Hello,

Our university group works on sensing round corners. We need an indoor research robot on wheels that carries a spinning millimetre-wave radar, with a lidar for reference scans. We and our partner laboratories would take five a year.

We supply the instruments:
- Radar: two stacked boards, each 130 x 155 mm with holes at 120 x 145 mm, 20 mm apart; 12 V, 25 W, Ethernet and a trigger.
- Lidar: 100 mm square foot, four M4 screws on an 80 mm square, 88 mm high, 0.5 kg; 16 W, with a 72 x 50 x 28 mm interface box.
- Logging computer: 100 x 79 mm, 12 V, 15 W.

The radar stands upright, its middle 0.7 to 0.9 m above the floor. It turns endlessly at 1.5 turns a second or more, and no part of the robot may cross its view. We need the angle of each sweep within half a degree. The lidar stays still, above the radar and on the same axis.

The robot works on dry, level corridor floors, under radio control. It should reach 0.5 m/s, turn on the spot on smooth floors, manage at least arcs on carpet, and cross 5 mm door strips slowly. To pass between benches and be lifted by one person, it must stay within 450 mm wide, 400 mm long, 1.1 m high and 14 kg.

It should run on 24 V. Allow 90 W in use and 1.8 hours between charges, and let us charge it without opening it. Students should see the indicator lights of the computer and the lidar's box from outside.

It needs an emergency stop clear of the moving radar, and releasing the stop must not restart anything. The stop must survive a 200 N blow. People will grab the robot by its top, so with the base held it should take 100 N there without breaking.

Regards,
The sensing group

# The design

**What the brief turns into**

The instruments are the whole payload. I budget 12.5 kg, or 123 N, which is 31 N on each of four wheels. Four cases size the structure:

- Turning on the spot, where the tyres scrub sideways.
- A 5 mm door strip.
- 100 N at the top of the lidar's window, 965 mm up, with the base held.
- 200 N down on the stop button.

The hard problem is in the middle: the radar turns endlessly, yet a still lidar must stand above it with nothing crossing the radar's view.

**Choices that shape the robot**

| Question | Taken | Alternative | Why it loses |
|---|---|---|---|
| Base | Four driven 140 mm wheels, steered by skidding | Two driven wheels and 50 mm castors | At a 5 mm strip a castor needs a push of 0.75 of its load, a 140 mm wheel 0.40. On a rigid frame, castors at both ends can also lift the driven wheels |
| Lidar's support | Still mast through a hollow spindle | Strut outside the radar | A 15 mm strut at 120 mm radius, just outside the sweep, hides about 7 degrees of every turn |
| Spin motor | Beside the spindle, 3:1 belt | In line below it | A solid motor shaft blocks the mast and its cables, and gives a third of the torque |
| Tower | Posts with four screws at each end | 20 mm profile with one centre screw | 100 N over four posts gives 25 N x 114 mm = 2.8 N m at each joint: 31 N a screw at 46 mm pitch, but 280 N on one screw with a 10 mm lever. Overturning straight to the side adds 100 x 862 / (2 x 166) = 260 N a post, shared by four screws or left to one |

Wheelbase is 206 mm and track 328 mm. Over the tyres the robot measures 346 x 404 mm, and over the bumpers it is 396 mm long. Two storeys of posts and a pedestal put the radar's middle at 806 mm and the lidar's top at 985 mm.

**Wheels: enough torque to turn, too little to rear up**

With friction of 0.8, turning on the spot needs at most 0.8 x 123 x 0.103 / (4 x 0.164) x 0.07 = 1.08 N m a wheel. The door strip needs 31 x 0.07 x 0.37 = 0.80 N m. Each wheel gets a 24 V gearmotor rated 1 N m at 80 rpm, which gives 0.59 m/s.

The motor could give 3 N m at stall, and that is dangerous on a tall robot. With the centre of mass at an estimated 311 mm, the rear wheels lift the front axle at 123 x 103 / 311 x 0.07 / 2, or about 1.4 N m each. The drivers therefore limit current to 1.25 N m, and speed ramps up over at least 0.6 s. A centre of mass 13 mm behind the middle would use up that margin, so its place has to be measured. An inertial sensor stops the wheels at a bump or a lean of 4 degrees. A door strip and a full start together read as 2.9 at most.

That cut-off alone would have to keep the tyres from climbing a wall, so a printed bumper is screwed to each end member. Its bar stands 25 mm beyond the tyres and is as wide as they are, so that it also meets a slanting wall first. At the rear it passes below the main switch and charging socket.

Without feet the robot would tip at 18 degrees. Two under each bumper, 8 mm off the floor to pass the door strips, catch it at 8 / (196 - 103), or 4.9 degrees, just after the wheels are cut off, and move the tipping point to 33 degrees. With the whole weight on two feet, the bumper's arms see about 16 MPa.

The wheel's middle lies 56 mm from the motor's face. Hung on the 6 mm shaft, wheel load and scrub would bend it at about 160 MPa, reversed every turn. A turned seat on the side rail holds two bearings 25.5 mm apart instead, and a steel coupling in them drives the wheel by a 17 mm hexagon. The gearbox then gives torque only.

**A spindle with a still core**

The mast is 24 mm tube with 2 mm walls. It stands in the motor plate and is steadied by a plain bush in the spindle's top. Lidar cable, radar supply, Ethernet and trigger rise inside it. The last three leave by a 34 x 14 mm slot, which passes an Ethernet plug, to a through-bore slip ring.

With 100 N at the lidar, the bush takes 100 x 328 / 104 = 315 N and the foot 215 N. The slot is the mast's weakest place: 21.7 N m there gives about 65 MPa in the worst direction; even three times that at the slot's ends, 195 MPa, is below the 240 MPa yield of 6061-T6. The upper of the two 30 x 42 mm spindle bearings carries about 440 N.

The rotor is an estimated 1.5 kg at 65 mm radius of gyration, or 0.0063 kg m². Reaching 2 turns a second in 0.5 s takes 0.16 N m. A 0.42 N m stepper run at 1.35 of its 1.7 A gives 0.33 N m, and 1.0 N m after the belt. That is near standstill; the 0.5 N m counted on at speed is still three times the need. Counting motor steps gives no angle at switch-on and misses a slip, so an absolute magnetic ring sits on the spindle itself.

The motor hangs 45 mm to one side, so the spin axis lies 14 mm off the robot's middle to fit both inside the pedestal. The stepper's slide moves 5 mm in to fit the belt and 1 mm out to tension it. In the drum, three steel weights opposite the radar and near its height balance the boards.

**Materials and processes for five a year**

No piece justifies tooling.

| Pieces | Material | Process | What it asks of the shape |
|---|---|---|---|
| End members, spindle housing, bearing and motor plates | 6061-T6 | Milled | Bores that must line up are cut in one setting |
| Side rails | 6063-T6 channel | Sawn, drilled | Constant section |
| Floor, deck, hatch, panels, radar carrier | 5052-H32 | Laser-cut | Flat, no bends |
| Bearing seats, mast | 6061-T6 | Turned | Steps along one axis |
| Couplings, spindle | 11SMnPb30 steel | Turned | Journals cut together |
| Shelf, top plate, dial plate | Clear acrylic | Laser-cut | Clearance holes, low torque |
| Posts, stop pod, belt guard, lidar mount, bumpers | PA12 | Powder-printed | Ways out for powder |
| Pedestal, drum, lid, battery tray | PETG | Filament-printed | A flat face to print on |

Clear plates and open sides between the posts keep the tower's indicator lights visible. Wheels, motors, bearings, belt, slip ring and battery are bought.

**Power, and a stop that stays stopped**

A 180 Wh pack lies low in the chassis. Two relays in series feed wheels and spin, each held through its own contact of the stop button. Only a separate start button pulls them in. Computer and controllers stay on.

The stop sits in a pod outside a rear post, 581 mm up and about 45 mm beyond the rotor's sweep. Main switch and charging socket are on the rear panel.

**Building and reaching things again**

The wheel drives go on the rails first, then the frame is closed and floor, deck and battery go in. The shelf is equipped on the bench and bolted between lower and upper posts. The spin drive is also built on the bench: belt tensioned in the open, guard on from the ends, pedestal lowered over it. Drum, radar and lidar follow, then the bumpers, and the wheels go on last.

The hatch opens to the battery and fuses with two thumb screws. The drum's lid is two halves that slide off without disturbing the lidar.

**Check against the brief**

| Target | Verdict |
|---|---|
| 450 x 400 mm, 1.1 m high | Met: 404 x 396 x 985 mm; the change below makes it at most 985 + 2 x 25 = 1035 mm high |
| 14 kg | 12.5 kg estimated; to be weighed |
| Radar at 0.7 to 0.9 m, clear view | Met: 806 mm, at most 806 + 25 = 831 mm with the change below; nothing crosses in front |
| 1.5 turns a second | Met: 2 |
| Sweep angle within 0.5 degrees | To be tested |
| Lidar still, above, on the axis | Met |
| 0.5 m/s | Met: 0.59 m/s |
| Radio control; 12 V for radar and computer | Met: a receiver on the tower, and a 3 A converter for each |
| Turning on smooth floors, arcs on carpet | To be tested; up to 1.08 N m needed, just over the motor's rating; 1.25 allowed briefly |
| 5 mm strips | To be tested; torque suffices, but the bump cut-off may trip; its 0.2 g threshold must then be raised and the wall bumps repeated |
| 24 V, 90 W, 1.8 h | 180 / 90 = 2.0 h from a new pack; to be tested. Below 90 x 1.8 = 162 Wh the pack must be replaced |
| Charging closed, visible lights | Met |
| Stop clear of the radar, no restart on release | Place met, about 45 mm clear; the circuit is to be tested with the wheels raised |
| 200 N on the stop | To be tested; about 10 MPa in the pod's hanger |
| 100 N at the top, base held | To be tested; mast sound, but the lidar mount's short collar is highly loaded: its stress, and that in the pedestal's 8 mm roof, must be worked out before release, and the piece thickened if it is too high. Acrylic breaks near 70 MPa, and a 5 mm top plate would see roughly 40 for a moment, so the plate is 8 mm thick, for 40 x (5 / 8)² = 16 MPa, or some 48 beside a hole |

These weak spots remain:

- Standing free, the robot leans onto its feet under a steady push of some 13 N at the lidar. That brings the centre of mass 311 x 8 / (196 - 103) = 27 mm nearer, so it goes over them at 123 x (196 - 27) / 965 = 21.5 N. Steady it by the posts. This hazard stays open: within 400 mm of length the feet can reach at most 4 mm farther out, so the buyer has to be asked whether longer ones are allowed.
- The bumpers are worked out for the robot's weight, not for a blow. Bumps at full speed, straight on and at a corner, are to be tested.
- The radar boards turn in the open, 8.5 mm above the pedestal, and can pinch a finger. The controller frees the rotor if it falls a degree behind, but the finger still takes about 0.5 J. Stop the rotor before reaching above the top plate. A safe gap is missed: spindle and mast must grow until 25 mm, room for a finger, stays free below and above the boards, whose edges need a soft, round trim outside the radar's view. That lifts radar and lidar, so the loads on mast and top plate, the tipping push and the wheels' torque limit, now only 0.15 N m short of lifting the front axle, have to be worked out again.

The model that follows doesn't have the wider gaps and the trim yet. They hold up its release, because they keep someone from being hurt.

design.py (build123d, millimetres) builds the pieces and their assembly, and ends with product, the parts list, where each made piece names the folder of its shop programs. Its other words: bodies: what moves as one, the first standing still; joins: how the copies of a body hold; joints: a tree, each at 0 in the pose drawn; holds_by: the pair that keeps a setting, or hand, or load; couples: gears, screws, belts and cables; followers: pushed along until they touch; rolls: how it runs on the floor; cables: drawn only; order: each copy with the way it comes from, and how far; show: about six seconds of the product at work; along: threaded on before the wire is fixed; pushed: stays until it is moved on; yearly: how many are made in a year; spec: the ratings, loads, sizes and flows of such a product; drives: what moves each axis. Part 1 of 4:

FILE: design.py
"""Indoor research robot that sees round corners: a skid-steered base, a four-post tower, a spinning radar and a still lidar."""

import math

from build123d import *


UP = (Align.CENTER, Align.CENTER, Align.MIN)
DOWN = (Align.CENTER, Align.CENTER, Align.MAX)
SIDES = (-1, 1)
CLEAR = {3: 3.4, 4: 4.5, 5: 5.5}  # ISO 273 clearance holes
PITCH = {3: 0.5, 4: 0.7, 5: 0.8}  # ISO 261 coarse threads
INSERT_HOLE, INSERT_ROOM = {3: 4, 4: 5, 5: 6}, 8  # for heat-set inserts, and the depth of blind ones
LEAD = 0.5  # lead-in chamfer on seats and spigots
BREAK = 0.3  # broken edge
PLAY = 0.3  # at each side of a tenon, panel or printed seat
PRESS, SOFT_PRESS = 0.01, 0.04  # oversize of an m5 journal, and of a plastic bush or a plug in its seat
SHEET = 2


def grid(x, y, centre=(0, 0)):
    """The corners of a rectangle x by y."""
    return [(centre[0] + i * x / 2, centre[1] + j * y / 2) for j in SIDES for i in SIDES]


def ring(d, count, start=0):
    """Even places on a circle of diameter d."""
    return [(d / 2 * math.cos(a), d / 2 * math.sin(a)) for a in (math.radians(start + 360 * k / count) for k in range(count))]


def belt_slant(length, big, small):
    """The angle between the line of centres and the straight runs of a taut belt, in radians."""
    slant = 0
    for _ in range(20):
        slant = math.atan(2 * (big - small) / (length - math.pi * (big + small) - 2 * slant * (big - small)))
    return slant


# Base
CHASSIS_W, CHASSIS_L, CHASSIS_H = 224, 290, 66
TYRE_D, TYRE_W = 140, 76
TYRE_WALL = 1.6
TYRE_CROWN = 3  # fall from the middle to the shoulder
TREAD_DEPTH, TREAD_PITCHES = 2.5, 22
BLOCK_LONG, BLOCK_CORNER = 14, 2
BLOCK_ROWS = ((-10.5, 10.5, 0), (12.5, 24.5, 0.5), (26.5, 44, 0))  # from, to, stagger in pitches
SHOULDER_D, SHOULDER_PROUD = 121, 0.5  # the shoulder blocks run down the side wall
WHEELBASE, TRACK = 206, 328
AXLE_Z = TYRE_D / 2
RIM_D, RIM_LIP_D, RIM_W, RIM_WALL = 104, 112, TYRE_W - 2 * SHOULDER_PROUD, 2.5
CROWN_R, BEAD_Z, TYRE_LIP_R = TYRE_D / 2 - TREAD_DEPTH, RIM_W / 2 - RIM_WALL, RIM_LIP_D / 2 + 0.2
SPOKES, SPOKE_W, SPOKE_DEEP, SPOKE_TIP = 10, 5, 12, 33
HUB_D, HUB_FROM, HUB_FLOOR = 32, -12, 5
HEX_AF, HEX_L, HEX_DEEP, HEX_PLAY = 17, 12, 10, 0.4  # 17 mm hexagon wheel drive
HUB_FACE = HUB_FROM + HEX_DEEP + HUB_FLOOR
LINER_D, LINER_W = 128, 56
CAP_D, CAP_H, CAP_BORE, CAP_SINK, CAP_EDGE = 24, 5, 9.5, 3, 1.5

# Wheel drive
WHEEL_PEAK, WHEEL_STALL = 1.25, 3  # N m at the bridges' current limit, under the 1.4 that lifts an axle, and what the gearmotor could give without it
WHEEL_SPEED, WHEEL_RAMP = 480, 0.6  # degrees a second, and the least seconds from rest to that speed or back
GEARBOX_D, GEARBOX_L, CAN_D, CAN_L, ENCODER_L = 37, 24, 34.5, 45, 13  # 37 mm spur gearmotor
GEAR_OFFSET, GEAR_PCD, GEAR_TAPPED = 7, 31, 3  # a screw that enters deeper jams the gears
BOSS_D, BOSS_H, BOSS_BORE = 12, 6, 12.1
SHAFT_D, SHAFT_L, SHAFT_FLAT, SHAFT_FLAT_L = 6, 21, 2.5, 12
GEAR_HOLES = [(x, y - GEAR_OFFSET) for x, y in ring(GEAR_PCD, 6, 30)]
GEAR_SCREWS = [(x, y) for x, y in GEAR_HOLES if abs(x) > 1]
WHEEL_BEARING, PILOT_BEARING = (15, 28, 7, 20), (12, 24, 6, 16.6)  # 6902 locates, 6901 floats: bore, outside, width, inner ring
SEAT_D, SEAT_H, SEAT_FLOOR, SEAT_PCD, KEY_WAY = 48, 35, 2.5, 40, 5
SEAT_SCREWS = ring(SEAT_PCD, 3, 30)
COUPLING_Z, COUPLING_D, COUPLING_SET, HEX_END_D, HEX_EDGE = 3, 14.8, 10, 17, 1.5
COUPLING_L = (TRACK - CHASSIS_W) / 2 + HUB_FROM + HEX_DEEP - COUPLING_Z
COUPLING_SHOULDER = SEAT_H - COUPLING_Z
COUPLING_BORE, COUPLING_BORE_L, COUPLING_TAPPED, SET_SCREW_L = 6.02, 16, 11, 5
PILOT_JOURNAL, WHEEL_JOURNAL, JOURNAL_Z = PILOT_BEARING[0] + PRESS, WHEEL_BEARING[0] + PRESS, COUPLING_SHOULDER - WHEEL_BEARING[2]
COUPLING_PROFILE = [(PILOT_JOURNAL - 2 * LEAD, 0), (PILOT_JOURNAL, LEAD), (PILOT_JOURNAL, PILOT_BEARING[2]), (COUPLING_D, PILOT_BEARING[2]), (COUPLING_D, JOURNAL_Z - 1), (WHEEL_JOURNAL, JOURNAL_Z),
                    (WHEEL_JOURNAL, COUPLING_SHOULDER), (HEX_END_D, COUPLING_SHOULDER), (HEX_END_D, COUPLING_L - HEX_L)]  # diameters and lengths, up to the hexagon

# Chassis
FLOOR_Z, DECK_Z = AXLE_Z - CHASSIS_H / 2, AXLE_Z + CHASSIS_H / 2
NOSE_T, NOSE_CHAMFER = 16, 15
FRAME_L = CHASSIS_L - 2 * NOSE_T
RAIL_H, RAIL_FLANGE, RAIL_WALL = CHASSIS_H - 2 * SHEET, 15, 4
TENON_W, TENON_H, TENON_L, TENON_R = CHASSIS_W - 2 * RAIL_WALL, RAIL_H - 2 * RAIL_WALL - 2 * PLAY, 11, 1
TENON_SCREWS, TENON_TAPPED = 44, 9
HOLLOW_W, HOLLOW_H, HOLLOW_R, NOSE_WALL = 188, 44, 6.5, 11
PANEL_W, PANEL_H = 103, CHASSIS_H - 2 * NOSE_CHAMFER
PANEL_SCREWS = [(x, y) for x in (-48, 0, 48) for y in (-14.5, 14.5)]
OPENING_W, OPENING_H, POCKET_R = 84, 22, 3.5
LAMP_X, LAMP_W, LAMP_H, LAMP_DEEP, LENS_SCREW = 75, 36, 30, 3, 13.5
LAMP_D, LAMP_HOLE = 5, 5.1
LAMP_SCREWS = [(s * LAMP_X + i * LENS_SCREW, 0) for s in SIDES for i in SIDES]
BUMPER_BAR, BUMPER_R, BUMPER_OUT = (TRACK + TYRE_W, 16, 14), 12, 198 - CHASSIS_L / 2  # as wide as the tyres, and 25 beyond them
BUMPER_TOP, BUMPER_FOOT = -18, 8 - AXLE_Z  # from the axles' height: the bar lies below switch and charge socket, and the feet pass a 5 mm strip
BUMPER_X, BUMPER_ARM, BUMPER_PLATE, BUMPER_TAPPED = 103, 17, 8, 10  # the arms stand beside the lamps, where the end member is solid
BUMPER_SCREWS = grid(2 * BUMPER_X, 16)
SWITCH_X, SWITCH_HOLE = -29, (19.4, 13)  # the snap-in rocker's cut-out for a 2 mm panel
CHARGE_X, CHARGE_D, CHARGE_HOLE, CHARGE_NUT = 29, 12, 12.2, (14, 2)  # GX12 socket
FLOOR_INSET, FLOOR_ROWS = 9, (-116, -40, 40, 116)
FLOOR_SCREWS = [(s * (CHASSIS_W / 2 - FLOOR_INSET), y) for s in SIDES for y in FLOOR_ROWS]
HATCH_W, HATCH_L, HATCH_R, HATCH_SCREW = 104, 196, 6, 88
HATCH_SCREWS = [(0, s * HATCH_SCREW) for s in SIDES]
HATCHWAY_W, HATCHWAY_L = 88, 150
WINGS, WINGS_Y, WINGS_LAP = (180, 92), 12, 5  # between the posts the hatchway widens, for fingers round the pack and to its plug and the fuses
GROMMET_X, GROMMET_Y, GROMMET_HOLE = 84, -53, 22  # the harness passes with its plugs
GROMMETS = [(s * GROMMET_X, GROMMET_Y) for s in SIDES]
CLINCH = {3: (4.2, 6.3, 1.5), 4: (5.4, 7.9, 2)}  # self-clinching nuts: shank, body, height

# Supply and boards
PACK_W, PACK_L, PACK_H, PACK_Z = 70, 135, 54, 4
TRAY_WALL, TRAY_H, TRAY_PLAY, TRAY_EAR, TRAY_EAR_H = 3.5, 16, 1, 11, 6
TRAY_FLARE, TRAY_FLARE_H = 2.7, 8  # leads the pack in
TRAY_SCREWS = grid(44, 151)
STRAP_Y, STRAP_W, STRAP_T = 40, 20, 1.2
BOARD_T, BOARD_R, BOARD_HOLE = 1.6, 2, 3.2
BASE_BOARD_X, BASE_BOARD_W, BASE_BOARD_L, BASE_STANDOFF = 68, 56, 148, 8
BASE_BOARD_HOLES = grid(48, 100)
BASE_BOARD_Z = FLOOR_Z + BASE_STANDOFF
BASE_STANDOFFS = [(s * BASE_BOARD_X + x, y) for s in SIDES for x, y in BASE_BOARD_HOLES]
POWER_SOCKETS = {"battery": (-10, 49), "switch": (14, 37), "charge": (-11, 63), "stop": (-19, -38), "rear lamps": (21, 68), "front lamps": (21, -68),
                 "drives": (-3, -60), "tower": (11, -42)}
DRIVE_SOCKETS = {"supply": (14, -20), "link": (-4, -32)}
MOTOR_SOCKETS = grid(24, 138)
VH_PITCH, VH_PEG, VH_PEG_HOLE = 3.96, (1.5, 3.6), 1.4  # JST VH sockets, shrouded
POWER_VH, DRIVE_VH, SPIN_VH = {"switch": (2, 180), "drives": (4, 0), "tower": (3, 180)}, {"supply": (4, 0)}, {"supply": (3, 90)}  # their pins and turn

# Tower
TOWER_W, TOWER_L = 220, 240
POST_W, POST_H, POST_NOTCH, POST_FLANGE = 54, 227, 8, 4
POST_WALL = 3
TRAP_AF, TRAP_H, TRAP_FLOOR = 5.8, 4.3, 1.5  # pockets under the upper flange keep the nuts from turning and falling
PEG_D, PEG_H, PEG_Y, PEG_BOSS, PEG_HOLE = 4.6, 1.8, 20, 10, 5  # two pegs at each end locate a post
POST_HOLES = grid(POST_W - POST_NOTCH, POST_W - POST_NOTCH)
POSTS = grid(TOWER_W - POST_W, TOWER_L - POST_W)
TOWER_SCREWS = [(px + x, py + y) for px, py in POSTS for x, y in POST_HOLES]
PEGS = [(px, py + s * PEG_Y) for px, py in POSTS for s in SIDES]
DECK_NUTS = [(x, y) for x, y in TOWER_SCREWS if abs(x) < CHASSIS_W / 2 - RAIL_FLANGE]
PLATE_T, TOP_T, PLATE_OVER, PLATE_R, PLATE_HOLE = 5, 8, 1, 2, 3.6  # the top plate is thicker, for a pull at the lidar
SHELF_Z = DECK_Z + POST_H + PLATE_T
TOP_Z = SHELF_Z + POST_H + TOP_T
WIDE_WASHER = (9, 0.8)
TOP_WAY, TOP_WAY_X, TOP_WAY_R = (84, 70), 12, 12  # for cables, cooling air and the key to the belt's slide; the stepper comes out through it
HANK_TIE_AT, HANK_TIE, TIE_HOLE = (2, -67.5), (23, 31.5), 4.5  # the tie's place, its loop and its holes
TIE_W, TIE_T, TIE_HEAD = 3.6, 1, 4.5
LEAD_WAY, LEAD_WAY_D = (-38, 66), 16  # for the leads behind the pedestal
POD_POST = POSTS[2]  # the buttons' pod hangs outside this rear post, with nothing above it: the stop lies 46 beyond the radar's sweep
POD_W, POD_L, POD_H, POD_DROP, POD_T, POD_WALL, POD_R = 58, 80, 50, 28, 5, 3, 6  # the stop's head stands above the flange even when pressed
BUTTON_X, STOP_Y, START_Y, POD_WAY_D = -63, 23, -10, 6  # from the post's axis; the way is for their lead
POD_SCREWS = [(POD_POST[0] + x, POD_POST[1] + y) for x, y in POST_HOLES]
STOP_D, STOP_HOLE, STOP_TRAVEL = 22, 22.3, 5  # 22 mm emergency stop
STOP_COLLAR, STOP_HEAD, STOP_RING, STOP_RISE = (29.5, 11), (40, 19), (29, 6), 39
STOP_BARREL, STOP_BLOCK, STOP_DEEP, STOP_WIRES = 13, (10, 38), 47, 39
START_D, START_HOLE, START_TRAVEL = 16, 16.2, 2.5  # 16 mm push button
START_HEAD, START_CAP, START_NUT, START_BARREL, START_DEEP = (18, 2), (12, 2.8, 0.3), (18, 3), 15, 26
START_TABS, START_TAB_PITCH = 7, 4
CORE_D, JACKET_END = 1.2, -20  # the cores of the buttons' lead, and where they part in the pod
SPIN_BOARD_AT, SPIN_BOARD_W, SPIN_BOARD_L = (-23, -55), 62, 100
SPIN_BOARD_HOLES = grid(54, 92)
SPIN_SOCKETS = {"radar": (-16, -44), "computer": (-5, -44), "lidar": (6, -44), "link": (17, -44), "stepper": (24, -18), "encoder": (24, 3), "supply": (24, 26),
                "dial": (6, 24), "receiver": (-17, 24), "trigger": (24, -32), "usb": (-31, 7)}
SPIN_STANDOFF, DIAL_STANDOFF, DIAL_T = 10, 40, 3
SPIN_BOARD_Z = SHELF_Z + SPIN_STANDOFF
DIAL_Z = SPIN_BOARD_Z + BOARD_T + DIAL_STANDOFF
SPIN_STANDOFFS = [(SPIN_BOARD_AT[0] + x, SPIN_BOARD_AT[1] + y) for x, y in SPIN_BOARD_HOLES]
DIAL_AT, DIAL_HOLE, DIAL_TAB, DIAL_TAB_HOLE = (6, -25), 7.2, 7.8, 3
KNOB_D, KNOB_H, KNOB_Z = 14, 13, 4
RECEIVER, RECEIVER_AT = (22, 30, 9), (-17, -26)
COMPUTER_AT, COMPUTER_W, COMPUTER_L, COMPUTER_STANDOFF = (4, -42), 100, 79, 20
COMPUTER_HOLES = grid(86, 58)
COMPUTER_Z = SHELF_Z - PLATE_T - COMPUTER_STANDOFF
COMPUTER_STANDOFFS = [(COMPUTER_AT[0] + x, COMPUTER_AT[1] + y) for x, y in COMPUTER_HOLES]
USB_X, PORT_X, PORT_W, PORT_L, PORT_H = 31, (-8, 10), 16, 20, 14  # sockets on the computer
NETWORK_Y = (-3, 15)  # its Ethernet sockets open between the posts
SINK, SINK_AT, SINK_BASE, SINK_FINS, SINK_FIN = (52, 40, 9), (-16, 4), 2.5, 20, 0.8
FAN_W, FAN_H, FAN_BORE, FAN_HUB, FAN_BLADES = 40, 10, 38, 22, 7
FAN_DUCT, VENT_W, VENT_R = 5, 42, 4  # it stands on a short duct over the fins, and draws through a vent in the shelf
FAN_AT = (COMPUTER_AT[0] + SINK_AT[0], COMPUTER_AT[1] + SINK_AT[1])
RJ45, RJ45_IN, RJ45_BOOT, RJ45_BARB = (11.7, 8), 12, (13, 10, 16), 0.6  # Ethernet plug
USB_A, USB_PLUG_L = (12, 4.5), 20  # USB type A
BOX, BOX_AT = (72, 50, 28), (32, 28)
BOX_JACK_X, BOX_JACK = -11, (4, 8, 3)  # bright round socket on its front
BOX_SLOT_X, BOX_SLOT = -24, (12, 3)  # slot beside it
BOX_SUPPLY_X, BOX_NETWORK_X, BOX_LIDAR_X = 0, 14, 28
BOX_SCREWS = [(BOX_AT[0] + s * 24, BOX_AT[1]) for s in SIDES]
CONVERTER, CONVERTER_EARS, CONVERTER_EAR_T, CONVERTER_AT = (46, 32, 18), 55, 2.5, (0, 92)
CONVERTER_SCREWS = [(CONVERTER_AT[0] + s * CONVERTER_EARS / 2, CONVERTER_AT[1]) for s in SIDES]

# Holes of the side rails
RAIL_MOTOR_HOLES = [(s * (WHEELBASE / 2 + y), x) for s in SIDES for x, y in GEAR_SCREWS]
RAIL_SEAT_HOLES = [(s * (WHEELBASE / 2 + y), x) for s in SIDES for x, y in SEAT_SCREWS]
RAIL_END_HOLES = grid(FRAME_L - TENON_L, TENON_SCREWS)
RAIL_FLANGE_HOLES = [*[(y, RAIL_H / 2, CHASSIS_W / 2 - x) for x, y in TOWER_SCREWS if x > CHASSIS_W / 2 - RAIL_FLANGE], *[(y, -RAIL_H / 2, FLOOR_INSET) for y in FLOOR_ROWS]]
COUNTERSINK = 6.8  # for ISO 10642 M3
SUNK_HEAD, GEAR_COUNTERSINK = 6.72, 8  # the gearmotor's screws lie below the rail's face, and end short of the gears

# Pedestal
PEDESTAL_FOOT, PEDESTAL_TOP, PEDESTAL_H, PEDESTAL_R = (118, 108), (114, 76), 150, 6
PEDESTAL_WALL, PEDESTAL_ROOF, PEDESTAL_BOSS, PEDESTAL_BOSS_H = 3, 8, 15, 10
PEDESTAL_SCREWS = grid(100, 88)
WINDOW_W, WINDOWS = 52, ((12, 48), (58, 96))  # from and to above the foot
RECESS, RECESS_DEEP = (102, 142), 1  # sunk panel over the windows
LEAD_SLOT, LEAD_SLOT_AT = (50, 10), (-18, 121)  # in the back wall
PEDESTAL_Z = TOP_Z + PEDESTAL_H
SPIN_X, SPIN_POSE = -14, -14

# Spin drive
SPIN_BEARING, BEARING_SPAN = (30, 42, 7, 35), 42  # 6806: bore, outside, width, inner ring
HOUSING_D, HOUSING_H, HOUSING_LIP, HOUSING_MOUTH, HOUSING_NECK = 56, 56, 3, 36, 21
FLANGE_W, FLANGE_L, FLANGE_H, FLANGE_R, FLANGE_TAPPED = 78, 66, 12, 3, 9
FLANGE_SCREW, FLANGE_SPOT = 34, 38  # heads on the pedestal's front
ROOF_SCREWS = grid(66, 32)  # heads on its roof: they draw the flange up against it
HOUSING_TAPPED, HOUSING_SCREWS = 8, ring(49, 3)
HOUSING_Z = PEDESTAL_Z - PEDESTAL_ROOF + HOUSING_NECK - HOUSING_H
FLANGE_Z = PEDESTAL_Z - PEDESTAL_ROOF - FLANGE_H / 2
WAVE_OD, WAVE_ID, WAVE_T, WAVE_H, WAVE_FREE = 41.6, 36, 0.5, 2, 3.4  # fitted and free height: 50 N/mm gives 70 N
BEARING_PLATE_T, SPIGOT_H, SPIGOT_D, SPIGOT_BORE = 6, 2, 41.96, 38
DRIVE_PLATE_W, DRIVE_PLATE_R, BEARING_PLATE_BACK, BEARING_PLATE_END = 66, 4, -35, 62
MOTOR_PLATE_BACK, MOTOR_PLATE_END, MOTOR_PLATE_T = -29, 18.5, 7
PILLAR_D, PILLAR_H, PILLAR_BORE, PILLAR_X, PILLAR_Y = 8, 31, 4.2, (-22, 14), 27
PILLARS = [(x, s * PILLAR_Y) for s in SIDES for x in PILLAR_X]
GUARD_X, GUARD_L = (BEARING_PLATE_BACK + BEARING_PLATE_END) / 2, (BEARING_PLATE_END - BEARING_PLATE_BACK) / 2
GUARD_WALL, GUARD_TAB, GUARD_SCREW_Y, GUARD_TAPPED = 2, 46, 18, 7
GUARD_SLOT, GUARD_SLOT_AT, GUARD_NOTCH = (4, 16), 14, (13, 7)  # slots too narrow for a finger show the belt's spans; the notch passes the encoder's lead
GUARD_SCREWS = [Plane((GUARD_X + x, y, -BEARING_PLATE_T / 2), z_dir=(x, 0, 0)) for x, y in sorted(grid(2 * GUARD_L, 2 * GUARD_SCREW_Y), reverse=True)]
LOWER_BEARING_Z = HOUSING_Z + SPIGOT_H
PILLAR_Z = HOUSING_Z - BEARING_PLATE_T - PILLAR_H
SLIDE_W, SLIDE_T, SLIDE_STANDOFF, SLIDE_SCREWS = 42, 3, 25, grid(20, 2 * PILLAR_Y)  # the stepper's slide hangs from the bearing plate, just under the pulleys
SLACKEN, TAKE_UP = 5, 1  # it slides so far in, to get the belt over the pulley's flange, and so far out, to tension it
JACK_Y, JACK_L, JACK_TAPPED = 15, 60, 10  # a fully threaded screw through the motor plate pushes the stepper out, and a nut locks it
STEPPER_Z = HOUSING_Z - BEARING_PLATE_T - SLIDE_STANDOFF - SLIDE_T
STEPPER_W, STEPPER_L, STEPPER_SCREWS, STEPPER_TAPPED = 42.3, 40, grid(31, 31), 4.5  # NEMA 17
STEPPER_PILOT, STEPPER_PILOT_H, PILOT_PLAY, STEPPER_CHAMFER = 22, 2, 0.2, 4.5
STEPPER_FRONT, STEPPER_REAR, STEPPER_LEAD_Z = 8, 9, -34.6  # end caps, and where the lead leaves
STEPPER_SHAFT, STEPPER_SHAFT_L, STEPPER_INSIDE, STEPPER_FLAT, STEPPER_FLAT_L = 5, 24, 6.8, 2, 15
# The belt is set to 18 N a span, at which a plucked span sounds 400 Hz. It runs 11 from the stepper's face: 0.37 N m, and 0.48 with the rotor stalled, of the 0.56 that the shaft bears
BELT_PITCH, BELT_TEETH, BELT_W = 2, 96, 12  # GT2, good for the 44 N of a stalled rotor
BELT_BACK, BELT_LAND, BELT_TOOTH = 0.38, 0.254, ((0.22, 0.7), (0.48, 0.47), (0.68, 0))
PULLEY_FACE, PULLEY_FLANGE = BELT_W + 1, 1
MOTOR_PULLEY, SPINDLE_PULLEY = (24, STEPPER_SHAFT, 18, 18, 6), (72, SPIN_BEARING[0], 50, 38, 5)  # teeth, bore, flange, hub, hub length
BIG_R, SMALL_R = (pulley[0] * BELT_PITCH / (2 * math.pi) for pulley in (SPINDLE_PULLEY, MOTOR_PULLEY))
BELT_SLANT = belt_slant(BELT_TEETH * BELT_PITCH, BIG_R, SMALL_R)
BELT_RUN, BELT_CENTRES = (BIG_R - SMALL_R) / math.tan(BELT_SLANT), (BIG_R - SMALL_R) / math.sin(BELT_SLANT)
SLIDE_TAPS = [(BELT_CENTRES + x, y) for x, y in SLIDE_SCREWS]
CODE_D, CODE_T, CODE_H = 40, 3.5, 12.5  # magnetic ring
READER, READER_GAP = (13, 28, 6), 0.2  # level with the ring's rim; the air gap is set with a shim
READER_X = -(CODE_D + READER[0]) / 2 - READER_GAP
READER_SCREWS = [(READER_X - 2, s * 9) for s in SIDES]
PULLEY_Z = LOWER_BEARING_Z - CODE_H
BELT_Z = PULLEY_Z - SPINDLE_PULLEY[4] - PULLEY_FLANGE - PULLEY_FACE / 2
LOCKNUT_D, LOCKNUT_H, LOCKNUT_PITCH, LOCKNUT_SLOT = 38, 5, 1.5, (1.8, 4)  # slotted ring nut M30 x 1.5
LOCKNUT_Z = BELT_Z - PULLEY_FACE / 2 - PULLEY_FLANGE - LOCKNUT_H
DRUM_Z = 741
SPINDLE_L, SPINDLE_BORE = DRUM_Z - LOCKNUT_Z, 25
SPINDLE_FLANGE_D, SPINDLE_FLANGE_T, SPINDLE_COLLAR, SPINDLE_SPIGOT = 54, 6, 33.5, 4  # collar, spacer and encoder hub bear on the inner rings only
SPINDLE_SHOULDER = DRUM_Z - (LOWER_BEARING_Z + BEARING_SPAN + SPIN_BEARING[2])
SPINDLE_THREAD, SPINDLE_START, SPINDLE_RELIEF, SPINDLE_RELIEF_D, SPINDLE_FLAT, FLAT_W = LOCKNUT_H, 1, 3, 27.8, 14.5, 6
SPINDLE_SET = DRUM_Z - PULLEY_Z + SPINDLE_PULLEY[4] / 2
SPINDLE_SCREWS = ring(44, 4, 45)
SPACER_D, SPACER_BORE, SPACER_L = SPINDLE_COLLAR, 30.1, BEARING_SPAN - SPIN_BEARING[2]
BUSH_D, BUSH_L, BUSH_SEAT_L, BUSH_FLANGE = 27, 9, 10, 32
MAST_D, MAST_WALL, MAST_SOCKET, MAST_PLAY = 24, 2, 5.5, 0.05  # bore and slot pass the lidar's plug and an RJ45
MAST_SET, MAST_SET_WAY, MAST_FLAT, MAST_KEY_L = 3, 10, 11.2, 28  # one flat clocks its foot, another the lidar
MAST_CABLES = {"lidar": (4.5, 0, 5), "supply": (-2.5, 4, 4), "network": (-2.5, -4, 4.5), "trigger": (-6, 0, 1.8)}  # place and diameter
GRIP_L, GRIP_FLANGE, GRIP_SQUEEZE = 6, 23, 0.3  # squeezed in the mast, and on each cable
MAST_Z, MAST_H = PILLAR_Z - MAST_SOCKET, 252.5
MAST_SLOT_Z, MAST_SLOT_L, MAST_SLOT_W = 130.5, 34, 14

# Rotor
DRUM_D, DRUM_H, DRUM_FLAT, LID_T = 176, 114, 47, 3
DRUM_WALL, DRUM_FLOOR, LID_BORE, LID_LIP = 2.4, 5, 28, 2  # the lid's two halves leave 2 round the mast
LID_BOSS, LID_SCREWS = 10, [(-70, -41), (70, -41), (-52, 63), (52, 63)]
DRUM_SLOT_ANGLE, DRUM_SLOT_L, DRUM_SLOT_H, DRUM_SLOT_Z = 14, 26, 13, 12  # they pass an RJ45
RING_D, RING_H, RING_Z, RING_SLEEVE, RING_COLLAR, RING_COLLAR_H = 56, 44, 51, 32, 38, 8  # through-bore slip ring
RING_TAB, RING_TAB_T, RING_RIB = 37, 1.5, 10
FORK_W, FORK_SLOT, FORK_FLOAT = 12, 6.3, 0.9  # its tab is a fork that floats round a screw's head, clear of the rib
RIB_H = RING_Z + RING_H - FORK_FLOAT
ROTOR_CONVERTER_Y = 46
WEIGHT, WEIGHTS, WEIGHT_Y, WEIGHT_Z, WEIGHT_SCREW = (52, 16, 12), 3, 71, 50, 18  # they balance the radar, at its height
SADDLE, SADDLE_R, SADDLE_WAY = (10, 4, 5), 76, 1.5  # for the ties of the rotor's cables
ROTOR_CONVERTER_SCREWS = [(s * CONVERTER_EARS / 2, ROTOR_CONVERTER_Y) for s in SIDES]
WEIGHT_SCREWS = [(s * WEIGHT_SCREW, WEIGHT_Y) for s in SIDES]
DRUM_SLOTS = (-DRUM_SLOT_ANGLE, 180 + DRUM_SLOT_ANGLE)
SADDLES = [Rot(0, 0, turn) * Pos(SADDLE_R, 0, DRUM_FLOOR) for turn in DRUM_SLOTS]
RADAR_W, RADAR_H, RADAR_Z = 130, 155, 806
RADAR_HOLES = grid(120, 145)
CARRIER_T, CAPTURE_STANDOFF, RADAR_STANDOFF = 3, 15, 20
CARRIER_V, CARRIER_WINDOW, CARRIER_WINDOW_R, CARRIER_R = -4, (64, 84), 8, 3
CARRIER_NOTCH = (104, 20)  # in its lower edge; the one in its upper edge is cut down flush with the lid
CARRIER_SCREWS, CARRIER_BOSS, CARRIER_BOSS_H = grid(90, 72, (0, CARRIER_V)), 11, 7
CAPTURE_OUT = DRUM_FLAT + CARRIER_T + CAPTURE_STANDOFF
RADAR_OUT = CAPTURE_OUT + BOARD_T + RADAR_STANDOFF
RADAR_CHIP, RADAR_CHIPS = 10.4, [(-11, 42), (-13, 16), (-13, -16), (-11, -42)]
RADAR_FEED = [(-35, 60), (-18, 60), (-14, 54), (8, 54), (16, 46), (16, -42), (2, -42), (-18, -59), (-35, -59), (-35, -8), (-22, 0), (-35, 8)]
RADAR_ARRAYS = [(-50, 41.5, 30, 25), (-50, -39.5, 30, 39), (24, 2, 16, 90)]  # two transmitting, one receiving: place and size
RADAR_PATCHES = [(-26.5, 63.6, 17, 7), (12, 1, 7.6, 2.5)]  # bare silvered copper above the feed, and the tab at the receiving array's middle
RADAR_LAMPS = [*[(38, 32 + 4 * k) for k in range(4)], *[(52, -72 + 4 * k) for k in range(3)]]
RADAR_HEADER, RADAR_HEADER_AT = (5, 17, 3), (61, 53)
JACK_V, SYNC_U = -55, -53  # sockets of the capture board
CAPTURE_USB, CAPTURE_USB_V = (9, 15, 7), -52  # bright socket at its edge, between the boards

# Lidar
LIDAR_Z, LIDAR_FOOT, LIDAR_FOOT_H, LIDAR_SCREWS = 897, 100, 10, grid(80, 80)
LIDAR_NOTCH = (56, 6)  # in the foot, under the plug
LIDAR_SKIRT_D, LIDAR_D, LIDAR_WINDOW_D = 86, 74, 72
LIDAR_BASE_H, LIDAR_WINDOW_H, LIDAR_CAP_H = 41, 27, 20
LIDAR_FINS, LIDAR_CAP_FINS, LIDAR_FIN = 36, 24, 1.8
LIDAR_PLUG_Z, LIDAR_PLUG_END = 26, 54
LIDAR_POCKET, LIDAR_POCKET_DEEP = 15, 2  # round each screw's head, open to the foot's side
MOUNT_W, MOUNT_T, MOUNT_R, MOUNT_HUB, MOUNT_H = 92, 4, 6, 34, 37
MOUNT_RIB_W, MOUNT_RIB_H = 11, 8
MOUNT_SLOT, MOUNT_PLAY, MOUNT_SCREW_Y = 7, 0.1, 20.5
JAW_H, JAW_SLIT, JAW_CUT, JAW_SPINE, JAW_EAR = 16, 3, 2, 11, (16, 27)  # the slit closes by 1 to grip
MOUNT_SCREW_Z = MOUNT_H - JAW_H / 2
MOUNT_SHOULDER = LIDAR_Z - MAST_Z - MAST_H
WASHER = (4.3, 9, 0.8)  # ISO 7089 M4


# ---------------------------------------------------------------- wheels


def make_tyre_room():
    """The hollow of the tyre, out to its beads."""
    shoulder, side = CROWN_R - TYRE_CROWN - TYRE_WALL + 0.5, BEAD_Z - TYRE_WALL
    with BuildPart() as room:
        with BuildSketch(Plane.XZ) as section:
            with BuildLine():
                ThreePointArc((shoulder, side), (CROWN_R - TYRE_WALL, 0), (shoulder, -side))
                for s in SIDES:
                    Polyline((shoulder, s * side), (RIM_D / 2, s * side), (RIM_D / 2, s * BEAD_Z), (0, s * BEAD_Z))
                Line((0, BEAD_Z), (0, -BEAD_Z))
            make_face()
            fillet(section.vertices().group_by(Axis.X)[-1], 4)
        revolve(axis=Axis.Z)
    return room.part


def make_tyre():
    side, shoulder = RIM_W / 2, CROWN_R - TYRE_CROWN
    with BuildPart() as tread:
        with BuildSketch(Plane.XZ) as band:
            with BuildLine():
                wide, middle = side + SHOULDER_PROUD, side - TYRE_WALL / 2
                ThreePointArc((shoulder + TREAD_DEPTH, wide), (TYRE_D / 2, 0), (shoulder + TREAD_DEPTH, -wide))
                ThreePointArc((shoulder - 1, middle), (CROWN_R - 1, 0), (shoulder - 1, -middle))
                for s in SIDES:
                    Polyline((shoulder + TREAD_DEPTH, s * wide), (SHOULDER_D / 2, s * wide), (SHOULDER_D / 2, s * middle), (shoulder - 1, s * middle))
            make_face()
            fillet(band.vertices().group_by(Axis.X)[-1], 2.5)
        revolve(axis=Axis.Z)
        with BuildPart(mode=Mode.INTERSECT):
            for start, end, stagger in BLOCK_ROWS:
                with BuildSketch(Plane.YZ.rotated((0, 0, stagger * 360 / TREAD_PITCHES)).offset(TYRE_LIP_R)) as blocks:
                    with Locations(*{(0, s * (start + end) / 2) for s in SIDES}):
                        Rectangle(BLOCK_LONG, end - start)
                    chamfer(blocks.vertices(), BLOCK_CORNER)
                extrude(amount=TYRE_D - TYRE_LIP_R)
    with BuildPart() as tyre:
        with BuildSketch(Plane.XZ) as carcass:
            with BuildLine():
                ThreePointArc((shoulder, side), (CROWN_R, 0), (shoulder, -side))
                for s in SIDES:
                    Polyline((shoulder, s * side), (TYRE_LIP_R, s * side), (TYRE_LIP_R, s * BEAD_Z), (RIM_D / 2, s * BEAD_Z))
                Line((RIM_D / 2, BEAD_Z), (RIM_D / 2, -BEAD_Z))
            make_face()
            fillet(carcass.vertices().group_by(Axis.X)[-1], 1.5)
        revolve(axis=Axis.Z)
        add(make_tyre_room(), mode=Mode.SUBTRACT)
        with PolarLocations(0, TREAD_PITCHES):
            add(tread.part)
    return tyre.part


def make_rim():
    outer, half, face = RIM_D / 2, RIM_W / 2, HUB_FACE
    inner = outer - RIM_WALL
    with BuildPart() as spoke:
        with BuildSketch(Plane.XZ):
            Polygon((HUB_D / 2 - 1, face - SPOKE_DEEP), (inner + 1, SPOKE_TIP - 2 * SPOKE_DEEP), (inner + 1, SPOKE_TIP), (inner - SPOKE_W, SPOKE_TIP), (HUB_D / 2 - 1, face), align=None)
        extrude(amount=SPOKE_W / 2, both=True)
    with BuildPart() as rim:
        with BuildSketch(Plane.XZ) as barrel:
            Polygon((inner, -half), (RIM_LIP_D / 2, -half), (RIM_LIP_D / 2, RIM_WALL - half), (outer, RIM_WALL - half), (outer, half - RIM_WALL),
                    (RIM_LIP_D / 2, half - RIM_WALL), (RIM_LIP_D / 2, half), (inner, half), align=None)
            fillet(barrel.vertices().group_by(Axis.X)[0], 2)
            fillet(barrel.vertices().group_by(Axis.X)[-1], 1)
        revolve(axis=Axis.Z)
        with Locations((0, 0, HUB_FROM)):
            Cylinder(HUB_D / 2, HEX_DEEP + HUB_FLOOR, align=UP)
        with PolarLocations(0, SPOKES):
            add(spoke.part)
        with BuildSketch(Plane.XY.offset(HUB_FROM)):
            RegularPolygon((HEX_AF + HEX_PLAY) / 2, 6, major_radius=False)
        extrude(amount=HEX_DEEP, mode=Mode.SUBTRACT)
        chamfer(rim.faces().filter_by(Plane.XY).filter_by_position(Axis.Z, HUB_FROM - 0.1, HUB_FROM + 0.1)[0].inner_wires()[0].edges(), LEAD)
        Hole(CLEAR[5] / 2)
    return rim.part


def make_liner():
    with BuildPart() as liner:
        Cylinder(LINER_D / 2, LINER_W)
        Hole(RIM_D / 2)
    return liner.part


def make_wheel_cap():
    with BuildPart() as cap:
        Cylinder(CAP_D / 2, CAP_H, align=UP)
        chamfer(cap.edges().group_by(Axis.Z)[-1], CAP_EDGE)
        with Locations((0, 0, CAP_H)):
            CounterBoreHole(CLEAR[5] / 2, CAP_BORE / 2, CAP_SINK)
    return cap.part


def make_coupling():
    """z = 0 is the motor's end; the collar behind the hexagon bears on the outer bearing's inner ring."""
    corner, neck = HEX_END_D / 2 + HEX_EDGE, COUPLING_L - HEX_L
    with BuildPart() as coupling:
        with BuildSketch(Plane.XZ):
            Polygon((0, 0), *[(d / 2, z) for d, z in COUPLING_PROFILE], (corner, neck), (corner, COUPLING_L - HEX_EDGE), (HEX_END_D / 2, COUPLING_L), (0, COUPLING_L), align=None)
        revolve(axis=Axis.Z)
        with BuildSketch(Plane.XY.offset(neck)):
            Circle(corner + 1)
            RegularPolygon(HEX_AF / 2, 6, major_radius=False, mode=Mode.SUBTRACT)
        extrude(amount=HEX_L, mode=Mode.SUBTRACT)
        with Locations(Plane.XY.rotated((180, 0, 0))):
            CounterSinkHole(COUPLING_BORE / 2, COUPLING_BORE / 2 + BREAK, COUPLING_BORE_L, 90)
        with Locations((0, 0, COUPLING_L)):
            Hole(2.5, COUPLING_TAPPED)
        with BuildSketch(Plane.ZX, Plane.ZY):  # one set screw on the shaft's flat, and one square to it
            with Locations((COUPLING_SET, 0)):
                Circle(2)
        extrude(amount=COUPLING_D, mode=Mode.SUBTRACT)
    return coupling.part


def make_bearing_seat():
    """Its two bearings carry the wheel, so that the gearbox gives torque only."""
    with BuildPart() as seat:
        Cylinder(SEAT_D / 2, SEAT_H, align=UP)
        with Locations((0, 0, SEAT_H)):
            Hole(WHEEL_BEARING[1] / 2, WHEEL_BEARING[2])
            Hole(PILOT_BEARING[1] / 2, SEAT_H - SEAT_FLOOR)
            Hole(BOSS_BORE / 2)
        rims = seat.edges().filter_by(GeomType.CIRCLE).group_by(Axis.Z)
        chamfer(rims[0] + rims[-1] + [rims[-2].sort_by(SortBy.RADIUS)[0]], LEAD)
        with Locations(*SEAT_SCREWS):
            Hole(CLEAR[3] / 2)
        with BuildSketch(Plane.ZX):  # way for the key to the coupling's set screws
            with Locations((COUPLING_Z + COUPLING_SET, 0)):
                Circle(KEY_WAY / 2)
        extrude(amount=SEAT_D, mode=Mode.SUBTRACT)
    return seat.part


def make_retainer():
    with BuildPart() as retainer:
        with BuildSketch():
            Circle(SEAT_D / 2)
            Circle(PILOT_BEARING[1] / 2, mode=Mode.SUBTRACT)
            with Locations(*SEAT_SCREWS):
                Circle(CLEAR[3] / 2, mode=Mode.SUBTRACT)
        extrude(amount=SHEET)
    return retainer.part


# ---------------------------------------------------------------- chassis


def make_end_member():
    """The outer face lies on z = 0; the tenon at the back enters the side rails."""
    with BuildPart() as member:
        Box(CHASSIS_W, CHASSIS_H, NOSE_T, align=DOWN)
        chamfer(member.edges().filter_by(Axis.X).group_by(Axis.Z)[-1], NOSE_CHAMFER)
        with BuildSketch(Plane.XY.offset(-NOSE_T)):
            RectangleRounded(TENON_W, TENON_H, TENON_R)
        extrude(amount=-TENON_L)
        with BuildSketch(Plane.XY.offset(-NOSE_WALL)):
            RectangleRounded(HOLLOW_W, HOLLOW_H, HOLLOW_R)
        extrude(amount=-NOSE_T - TENON_L, mode=Mode.SUBTRACT)
        chamfer(member.edges().group_by(Axis.Z)[0], LEAD)
        with BuildSketch():
            Rectangle(PANEL_W, CHASSIS_H)
        extrude(amount=-SHEET, mode=Mode.SUBTRACT)
        with BuildSketch():
            RectangleRounded(OPENING_W, OPENING_H, POCKET_R)
        extrude(amount=-NOSE_WALL, mode=Mode.SUBTRACT)
        with BuildSketch():
            with GridLocations(2 * LAMP_X, 0, 2, 1):
                RectangleRounded(LAMP_W, LAMP_H, POCKET_R)
        extrude(amount=-LAMP_DEEP, mode=Mode.SUBTRACT)
        with GridLocations(2 * LAMP_X, 0, 2, 1):
            Hole(LAMP_HOLE / 2)
        with Locations(*BUMPER_SCREWS):
            Hole(2, BUMPER_TAPPED)
        with Locations(*PANEL_SCREWS, *LAMP_SCREWS):
            Hole(1.5)
        with Locations(*[Plane((x, y, -NOSE_T - TENON_L / 2), z_dir=(x, 0, 0)) for x, y in grid(TENON_W, TENON_SCREWS)]):
            Hole(2, TENON_TAPPED)
    return member.part


def make_side_rail():
    """A channel along x with the outside of its web on z = 0."""
    with BuildPart() as rail:
        Box(FRAME_L, RAIL_H, RAIL_FLANGE, align=UP)
        with Locations((0, 0, RAIL_WALL)):
            Box(FRAME_L, RAIL_H - 2 * RAIL_WALL, RAIL_FLANGE, align=UP, mode=Mode.SUBTRACT)
        with Locations(*[Plane((x, y, 0), z_dir=(0, 0, -1)) for x, y in RAIL_MOTOR_HOLES]):
            CounterSinkHole(CLEAR[3] / 2, GEAR_COUNTERSINK / 2, RAIL_WALL, 90)
        with GridLocations(WHEELBASE, 0, 2, 1):
            Hole(BOSS_BORE / 2)
        with Locations(*RAIL_SEAT_HOLES):
            Hole(1.5)
        with Locations(*RAIL_END_HOLES):
            Hole(CLEAR[4] / 2)
        with Locations(*[Plane(place, z_dir=(0, place[1], 0)) for place in RAIL_FLANGE_HOLES]):
            Hole(1.5, RAIL_WALL)
    return rail.part


def make_floor():
    with BuildPart() as floor:
        with BuildSketch():
            RectangleRounded(CHASSIS_W, FRAME_L, 1)
            with Locations(*FLOOR_SCREWS, *TRAY_SCREWS):
                Circle(CLEAR[3] / 2, mode=Mode.SUBTRACT)
            with Locations(*BASE_STANDOFFS):
                Circle(CLINCH[3][0] / 2, mode=Mode.SUBTRACT)
        extrude(amount=SHEET)
    return floor.part


def hatch_plan(wide, long, lap):
    """A cross: the stem lies over the pack, and the wings reach out between the posts."""
    with BuildSketch() as plan:
        Rectangle(wide, long)
        with Locations((0, WINGS_Y)):
            Rectangle(WINGS[0] + 2 * lap, WINGS[1] + 2 * lap)
        fillet(plan.vertices(), HATCH_R)
    return plan.sketch


def make_deck():
    with BuildPart() as deck:
        with BuildSketch():
            RectangleRounded(CHASSIS_W, FRAME_L, 1)
            add(hatch_plan(HATCHWAY_W, HATCHWAY_L, 0), mode=Mode.SUBTRACT)
            with Locations(*[place for place in TOWER_SCREWS if place not in DECK_NUTS]):
                Circle(CLEAR[3] / 2, mode=Mode.SUBTRACT)
            with Locations(*DECK_NUTS):
                Circle(CLINCH[3][0] / 2, mode=Mode.SUBTRACT)
            with Locations(*HATCH_SCREWS):
                Circle(CLINCH[4][0] / 2, mode=Mode.SUBTRACT)
            with Locations(*GROMMETS):
                Circle(GROMMET_HOLE / 2, mode=Mode.SUBTRACT)
            with Locations(*PEGS):
                Circle(PEG_HOLE / 2, mode=Mode.SUBTRACT)
        extrude(amount=SHEET)
    return deck.part


def make_hatch():
    with BuildPart() as hatch:
        with BuildSketch():
            add(hatch_plan(HATCH_W, HATCH_L, WINGS_LAP))
            with Locations(*HATCH_SCREWS):
                Circle(CLEAR[4] / 2, mode=Mode.SUBTRACT)
        extrude(amount=SHEET)
    return hatch.part


def make_front_panel():
    with BuildPart() as panel:
        with BuildSketch():
            RectangleRounded(PANEL_W - 2 * PLAY, PANEL_H, 1)
            with Locations(*PANEL_SCREWS):
                Circle(CLEAR[3] / 2, mode=Mode.SUBTRACT)
        extrude(amount=SHEET)
    return panel.part


def make_rear_panel():
    with BuildPart() as panel:
        add(make_front_panel())
        with BuildSketch():
            with Locations((SWITCH_X, 0)):
                Rectangle(*SWITCH_HOLE)
            with Locations((CHARGE_X, 0)):
                Circle(CHARGE_HOLE / 2)
        extrude(amount=SHEET, mode=Mode.SUBTRACT)
    return panel.part


def make_lamp_lens():
    with BuildPart() as lens:
        with BuildSketch():
            RectangleRounded(LAMP_W - 2 * PLAY, LAMP_H - 2 * PLAY, POCKET_R)
            with GridLocations(2 * LENS_SCREW, 0, 2, 1):
                Circle(CLEAR[3] / 2, mode=Mode.SUBTRACT)
        extrude(amount=SHEET)
    return lens.part


def make_bumper():
    """Bar, arms and feet in one, in the end member's axes: the arms stand on its face, z = 0."""
    wide, high, deep = BUMPER_BAR
    under, tip = BUMPER_TOP - high, BUMPER_OUT - 2
    with BuildPart() as bumper:
        with Locations((0, BUMPER_TOP - high / 2, BUMPER_OUT)):
            Box(wide, high, deep, align=DOWN)
        fillet(bumper.edges().filter_by(Axis.Y).group_by(Axis.Z)[-1], BUMPER_R)
        with BuildSketch(*[Plane.YZ.offset(s * BUMPER_X - BUMPER_ARM / 2) for s in SIDES]):
            Polygon((14, 0), (14, BUMPER_PLATE), (BUMPER_TOP + 4, BUMPER_PLATE), (BUMPER_TOP, BUMPER_PLATE + 4), (BUMPER_TOP, tip), (BUMPER_FOOT, tip), (BUMPER_FOOT, tip - 10),
                    (under, 20), (under, 0), align=None)
        extrude(amount=BUMPER_ARM)
        with Locations(*[(x, y, BUMPER_PLATE) for x, y in BUMPER_SCREWS]):
            Hole(CLEAR[4] / 2, BUMPER_PLATE)
    return bumper.part


def make_battery_tray():
    wide, long = PACK_W + 2 * TRAY_PLAY, PACK_L + 2 * TRAY_PLAY
    with BuildPart() as tray:
        with BuildSketch():
            RectangleRounded(wide + 2 * TRAY_WALL, long + 2 * TRAY_WALL, 3)
        extrude(amount=TRAY_H)
        with BuildSketch():
            with Locations(*[(x, y - math.copysign(2, y)) for x, y in TRAY_SCREWS]):
                RectangleRounded(TRAY_EAR, TRAY_EAR + 4, 3)
        extrude(amount=TRAY_EAR_H)
        with BuildSketch(Plane.XY.offset(PACK_Z)):
            RectangleRounded(wide, long, 1)
        extrude(amount=TRAY_H, mode=Mode.SUBTRACT)
        for z, flare in ((TRAY_H - TRAY_FLARE_H, 0), (TRAY_H, TRAY_FLARE)):
            with BuildSketch(Plane.XY.offset(z)):
                RectangleRounded(wide + 2 * flare, long + 2 * flare, 1 + flare)
        loft(mode=Mode.SUBTRACT)
        with GridLocations(0, 2 * STRAP_Y, 1, 2):  # each strap passes under the floor and up through the walls
            Box(2 * wide, STRAP_W + 1, STRAP_T + 0.2, align=UP, mode=Mode.SUBTRACT)
        with GridLocations(PACK_W + 2 * TRAY_EAR, 2 * STRAP_Y, 2, 2):
            Box(2 * TRAY_EAR, STRAP_W + 1, TRAY_H, align=UP, mode=Mode.SUBTRACT)
        with Locations(*TRAY_SCREWS):
            Hole(INSERT_HOLE[3] / 2)
    return tray.part


def make_board(wide, long, holes, pegs=()):
    with BuildPart() as board:
        with BuildSketch():
            RectangleRounded(wide, long, BOARD_R)
            with Locations(*holes):
                Circle(BOARD_HOLE / 2, mode=Mode.SUBTRACT)
            for peg in pegs:
                with Locations(peg):
                    Circle(VH_PEG_HOLE / 2, mode=Mode.SUBTRACT)
        extrude(amount=BOARD_T)
    return board.part


def socket_pegs(places, sockets):
    """Each shrouded socket has a peg beside its first pin."""
    return [Location(places[name], turn) * Pos(-(pins - 1) * VH_PITCH / 2 - VH_PEG[0], VH_PEG[1]) for name, (pins, turn) in sockets.items()]


def make_power_board():
    return make_board(BASE_BOARD_W, BASE_BOARD_L, BASE_BOARD_HOLES, socket_pegs(POWER_SOCKETS, POWER_VH))


def make_drive_board():
    return make_board(BASE_BOARD_W, BASE_BOARD_L, BASE_BOARD_HOLES, socket_pegs(DRIVE_SOCKETS, DRIVE_VH))


def make_spin_board():
    return make_board(SPIN_BOARD_W, SPIN_BOARD_L, SPIN_BOARD_HOLES, socket_pegs(SPIN_SOCKETS, SPIN_VH))


# ---------------------------------------------------------------- tower


def make_post():
    trap_z = POST_H - POST_FLANGE - TRAP_H
    with BuildPart() as post:
        with BuildSketch():
            RectangleRounded(POST_W, POST_W, 1)
        extrude(amount=POST_H)
        with BuildSketch(Plane.XY.offset(POST_FLANGE)):
            with Locations(*grid(POST_W, POST_W)):
                RectangleRounded(2 * POST_NOTCH, 2 * POST_NOTCH, 1)
        extrude(amount=trap_z - TRAP_FLOOR - POST_FLANGE, mode=Mode.SUBTRACT)
        with BuildSketch() as core:
            for turn in (0, 90):
                Rectangle(POST_W - 2 * POST_WALL, POST_W - 2 * POST_NOTCH - 2 * POST_WALL, rotation=turn)
            fillet(core.vertices(), 2)
        extrude(amount=POST_H, mode=Mode.SUBTRACT)
        with BuildSketch(Plane.XY.offset(trap_z)):  # nut traps, open at the corners
            with PolarLocations(math.hypot(*POST_HOLES[0]), 4, 45):
                RegularPolygon(TRAP_AF / 2, 6, major_radius=False)
                Rectangle(POST_NOTCH, TRAP_AF, align=(Align.MIN, Align.CENTER))
        extrude(amount=TRAP_H, mode=Mode.SUBTRACT)
        with Locations(*POST_HOLES):  # in line from end to end, so that a long 2 mm blade reaches the foot's screws
            Hole(PLATE_HOLE / 2)
        with Locations(*[Plane((0, s * PEG_Y, z), z_dir=(0, 0, way)) for s in SIDES for z, way in ((0, -1), (POST_H, 1))]):
            Box(PEG_BOSS, PEG_BOSS, POST_FLANGE, align=DOWN)
            Cylinder(PEG_D / 2, PEG_H, align=UP)
        tips = post.edges().group_by(Axis.Z)
        chamfer(tips[0] + tips[-1], LEAD)
    return post.part


def make_shelf():
    with BuildPart() as shelf:
        with BuildSketch():
            RectangleRounded(TOWER_W + 2 * PLATE_OVER, TOWER_L + 2 * PLATE_OVER, PLATE_R)
            with Locations(*TOWER_SCREWS, *SPIN_STANDOFFS, *COMPUTER_STANDOFFS, *BOX_SCREWS, *CONVERTER_SCREWS):
                Circle(PLATE_HOLE / 2, mode=Mode.SUBTRACT)
            with Locations(*PEGS):
                Circle(PEG_HOLE / 2, mode=Mode.SUBTRACT)
            with Locations(*GROMMETS):
                Circle(GROMMET_HOLE / 2, mode=Mode.SUBTRACT)
            with Locations(FAN_AT):
                RectangleRounded(VENT_W, VENT_W, VENT_R, mode=Mode.SUBTRACT)
        extrude(amount=PLATE_T)
    return shelf.part

def make_top_plate():
    with BuildPart() as plate:
        with BuildSketch():
            RectangleRounded(TOWER_W + 2 * PLATE_OVER, TOWER_L + 2 * PLATE_OVER, PLATE_R)
            with Locations(*TOWER_SCREWS):
                Circle(PLATE_HOLE / 2, mode=Mode.SUBTRACT)
            with Locations(*PEDESTAL_SCREWS):
                Circle(CLEAR[5] / 2, mode=Mode.SUBTRACT)
            with Locations(*PEGS):
                Circle(PEG_HOLE / 2, mode=Mode.SUBTRACT)
            with Locations((TOP_WAY_X, 0)):
                RectangleRounded(*TOP_WAY, TOP_WAY_R, mode=Mode.SUBTRACT)
            with Locations(LEAD_WAY):
                Circle(LEAD_WAY_D / 2, mode=Mode.SUBTRACT)
            with Locations(HANK_TIE_AT), GridLocations(0, HANK_TIE[0] + TIE_T, 1, 2):
                Circle(TIE_HOLE / 2, mode=Mode.SUBTRACT)
        extrude(amount=TOP_T)
    return plate.part


def make_stop_pod():
    """The origin is the post's axis on the top plate. The flange shares the post's four screws; the box, open below, bears on the post's side."""
    side = -POST_W / 2
    edge, corner = side - PLATE_OVER - PLAY, (Align.MAX, Align.MIN)
    with BuildPart() as pod:
        with BuildSketch(Plane.XY.offset(-POD_DROP)) as plan:
            with Locations((side, side)):
                Rectangle(POD_W, POD_L, align=corner)
            fillet(plan.vertices().group_by(Axis.X)[0], POD_R)
        extrude(amount=-POD_H)
        with BuildSketch(Plane.XY.offset(-POD_DROP - POD_T)):
            with Locations((side - POD_WALL, side + POD_WALL)):
                RectangleRounded(POD_W - 2 * POD_WALL, POD_L - 2 * POD_WALL, POD_R - POD_WALL, align=corner)
        extrude(amount=-POD_H, mode=Mode.SUBTRACT)
        with BuildSketch(Plane.XZ) as hanger:
            Polygon((edge - 2 * POD_T, -POD_DROP), (edge, -POD_DROP), (edge, 0), (-side, 0), (-side, POD_T), (edge - POD_T, POD_T), (edge - POD_T, POD_T - POD_DROP), align=None)
            fillet(hanger.vertices().group_by(Axis.Y)[-1].sort_by(Axis.X)[0], POD_T)
        extrude(amount=POST_W / 2, both=True)
        with Locations(*POST_HOLES):
            Hole(PLATE_HOLE / 2, POD_T)
        for y, d in ((STOP_Y, STOP_HOLE), (START_Y, START_HOLE)):
            with Locations((BUTTON_X, y, -POD_DROP)):
                Hole(d / 2, POD_T)
        with Locations(Plane((BUTTON_X + STOP_BLOCK[0] / 2, side, -POD_DROP - STOP_WIRES), z_dir=(0, -1, 0))):
            Hole(POD_WAY_D / 2, POD_WALL)
    return pod.part


def make_dial_plate():
    with BuildPart() as plate:
        with BuildSketch():
            RectangleRounded(SPIN_BOARD_W, SPIN_BOARD_L, BOARD_R)
            with Locations(*SPIN_BOARD_HOLES):
                Circle(CLEAR[3] / 2, mode=Mode.SUBTRACT)
            with Locations(DIAL_AT):
                Circle(DIAL_HOLE / 2, mode=Mode.SUBTRACT)
                with Locations((DIAL_TAB, 0)):
                    Circle(DIAL_TAB_HOLE / 2, mode=Mode.SUBTRACT)
        extrude(amount=DIAL_T)
    return plate.part


def make_pedestal():
    under = PEDESTAL_H - PEDESTAL_ROOF

    def plan(z, inset):
        return [foot + (top - foot) * z / PEDESTAL_H - 2 * inset for foot, top in zip(PEDESTAL_FOOT, PEDESTAL_TOP)]

    with BuildPart() as room:
        for z in (0, under):
            with BuildSketch(Plane.XY.offset(z)):
                RectangleRounded(*plan(z, PEDESTAL_WALL), PEDESTAL_R - PEDESTAL_WALL)
        loft()
        with Locations(*[(x + math.copysign(PEDESTAL_BOSS / 2, x), y + math.copysign(PEDESTAL_BOSS / 2, y)) for x, y in PEDESTAL_SCREWS]):
            Box(2 * PEDESTAL_BOSS, 2 * PEDESTAL_BOSS, PEDESTAL_BOSS_H, align=UP, mode=Mode.SUBTRACT)
        with BuildSketch(Plane.YZ):  # a cheek in front leads the housing's flange in and clocks it
            cheek = -FLANGE_L / 2
            Polygon((cheek, under), (cheek - FLANGE_H, under), (cheek - FLANGE_H, under - 2 * FLANGE_H), (cheek, under - FLANGE_H), align=None)
        extrude(amount=PEDESTAL_FOOT[0], both=True, mode=Mode.SUBTRACT)
    with BuildPart() as panels:
        with BuildSketch(Plane.YZ):
            with Locations((0, sum(RECESS) / 2)):
                RectangleRounded(WINDOW_W, RECESS[1] - RECESS[0], 3)
        extrude(amount=PEDESTAL_FOOT[0], both=True)
        for z in (0, PEDESTAL_H):
            with BuildSketch(Plane.XY.offset(z)):
                Rectangle(*plan(z, RECESS_DEEP))
        loft(mode=Mode.SUBTRACT)
    with BuildPart() as pedestal:
        for z in (0, PEDESTAL_H):
            with BuildSketch(Plane.XY.offset(z)):
                RectangleRounded(*plan(z, 0), PEDESTAL_R)
        loft()
        chamfer(pedestal.edges().group_by(Axis.Z)[-1], 1.5)
        add([room.part, panels.part], mode=Mode.SUBTRACT)
        with BuildSketch(Plane.XZ):
            with Locations(LEAD_SLOT_AT):
                SlotOverall(*LEAD_SLOT)
        extrude(amount=-PEDESTAL_FOOT[1], mode=Mode.SUBTRACT)
        with BuildSketch(Plane.YZ):
            for low, high in WINDOWS:
                with Locations((0, (low + high) / 2)):
                    RectangleRounded(WINDOW_W, high - low, 3)
        extrude(amount=PEDESTAL_FOOT[0], both=True, mode=Mode.SUBTRACT)
        with Locations((SPIN_X, 0, PEDESTAL_H)):
            Hole(HOUSING_D / 2 + PLAY, PEDESTAL_ROOF)
            with Locations(*ROOF_SCREWS):
                Hole(CLEAR[4] / 2, PEDESTAL_ROOF)
        with Locations(*[Plane((SPIN_X + s * FLANGE_SCREW, -FLANGE_SPOT, FLANGE_Z - TOP_Z), z_dir=(0, -1, 0)) for s in SIDES]):
            Hole(CLEAR[4] / 2, FLANGE_SPOT - FLANGE_L / 2)
            Cylinder(4.2, PEDESTAL_WALL, align=UP, mode=Mode.SUBTRACT)
        with Locations(*PEDESTAL_SCREWS):
            Cylinder(INSERT_HOLE[5] / 2, PEDESTAL_BOSS_H, align=UP, mode=Mode.SUBTRACT)
    return pedestal.part
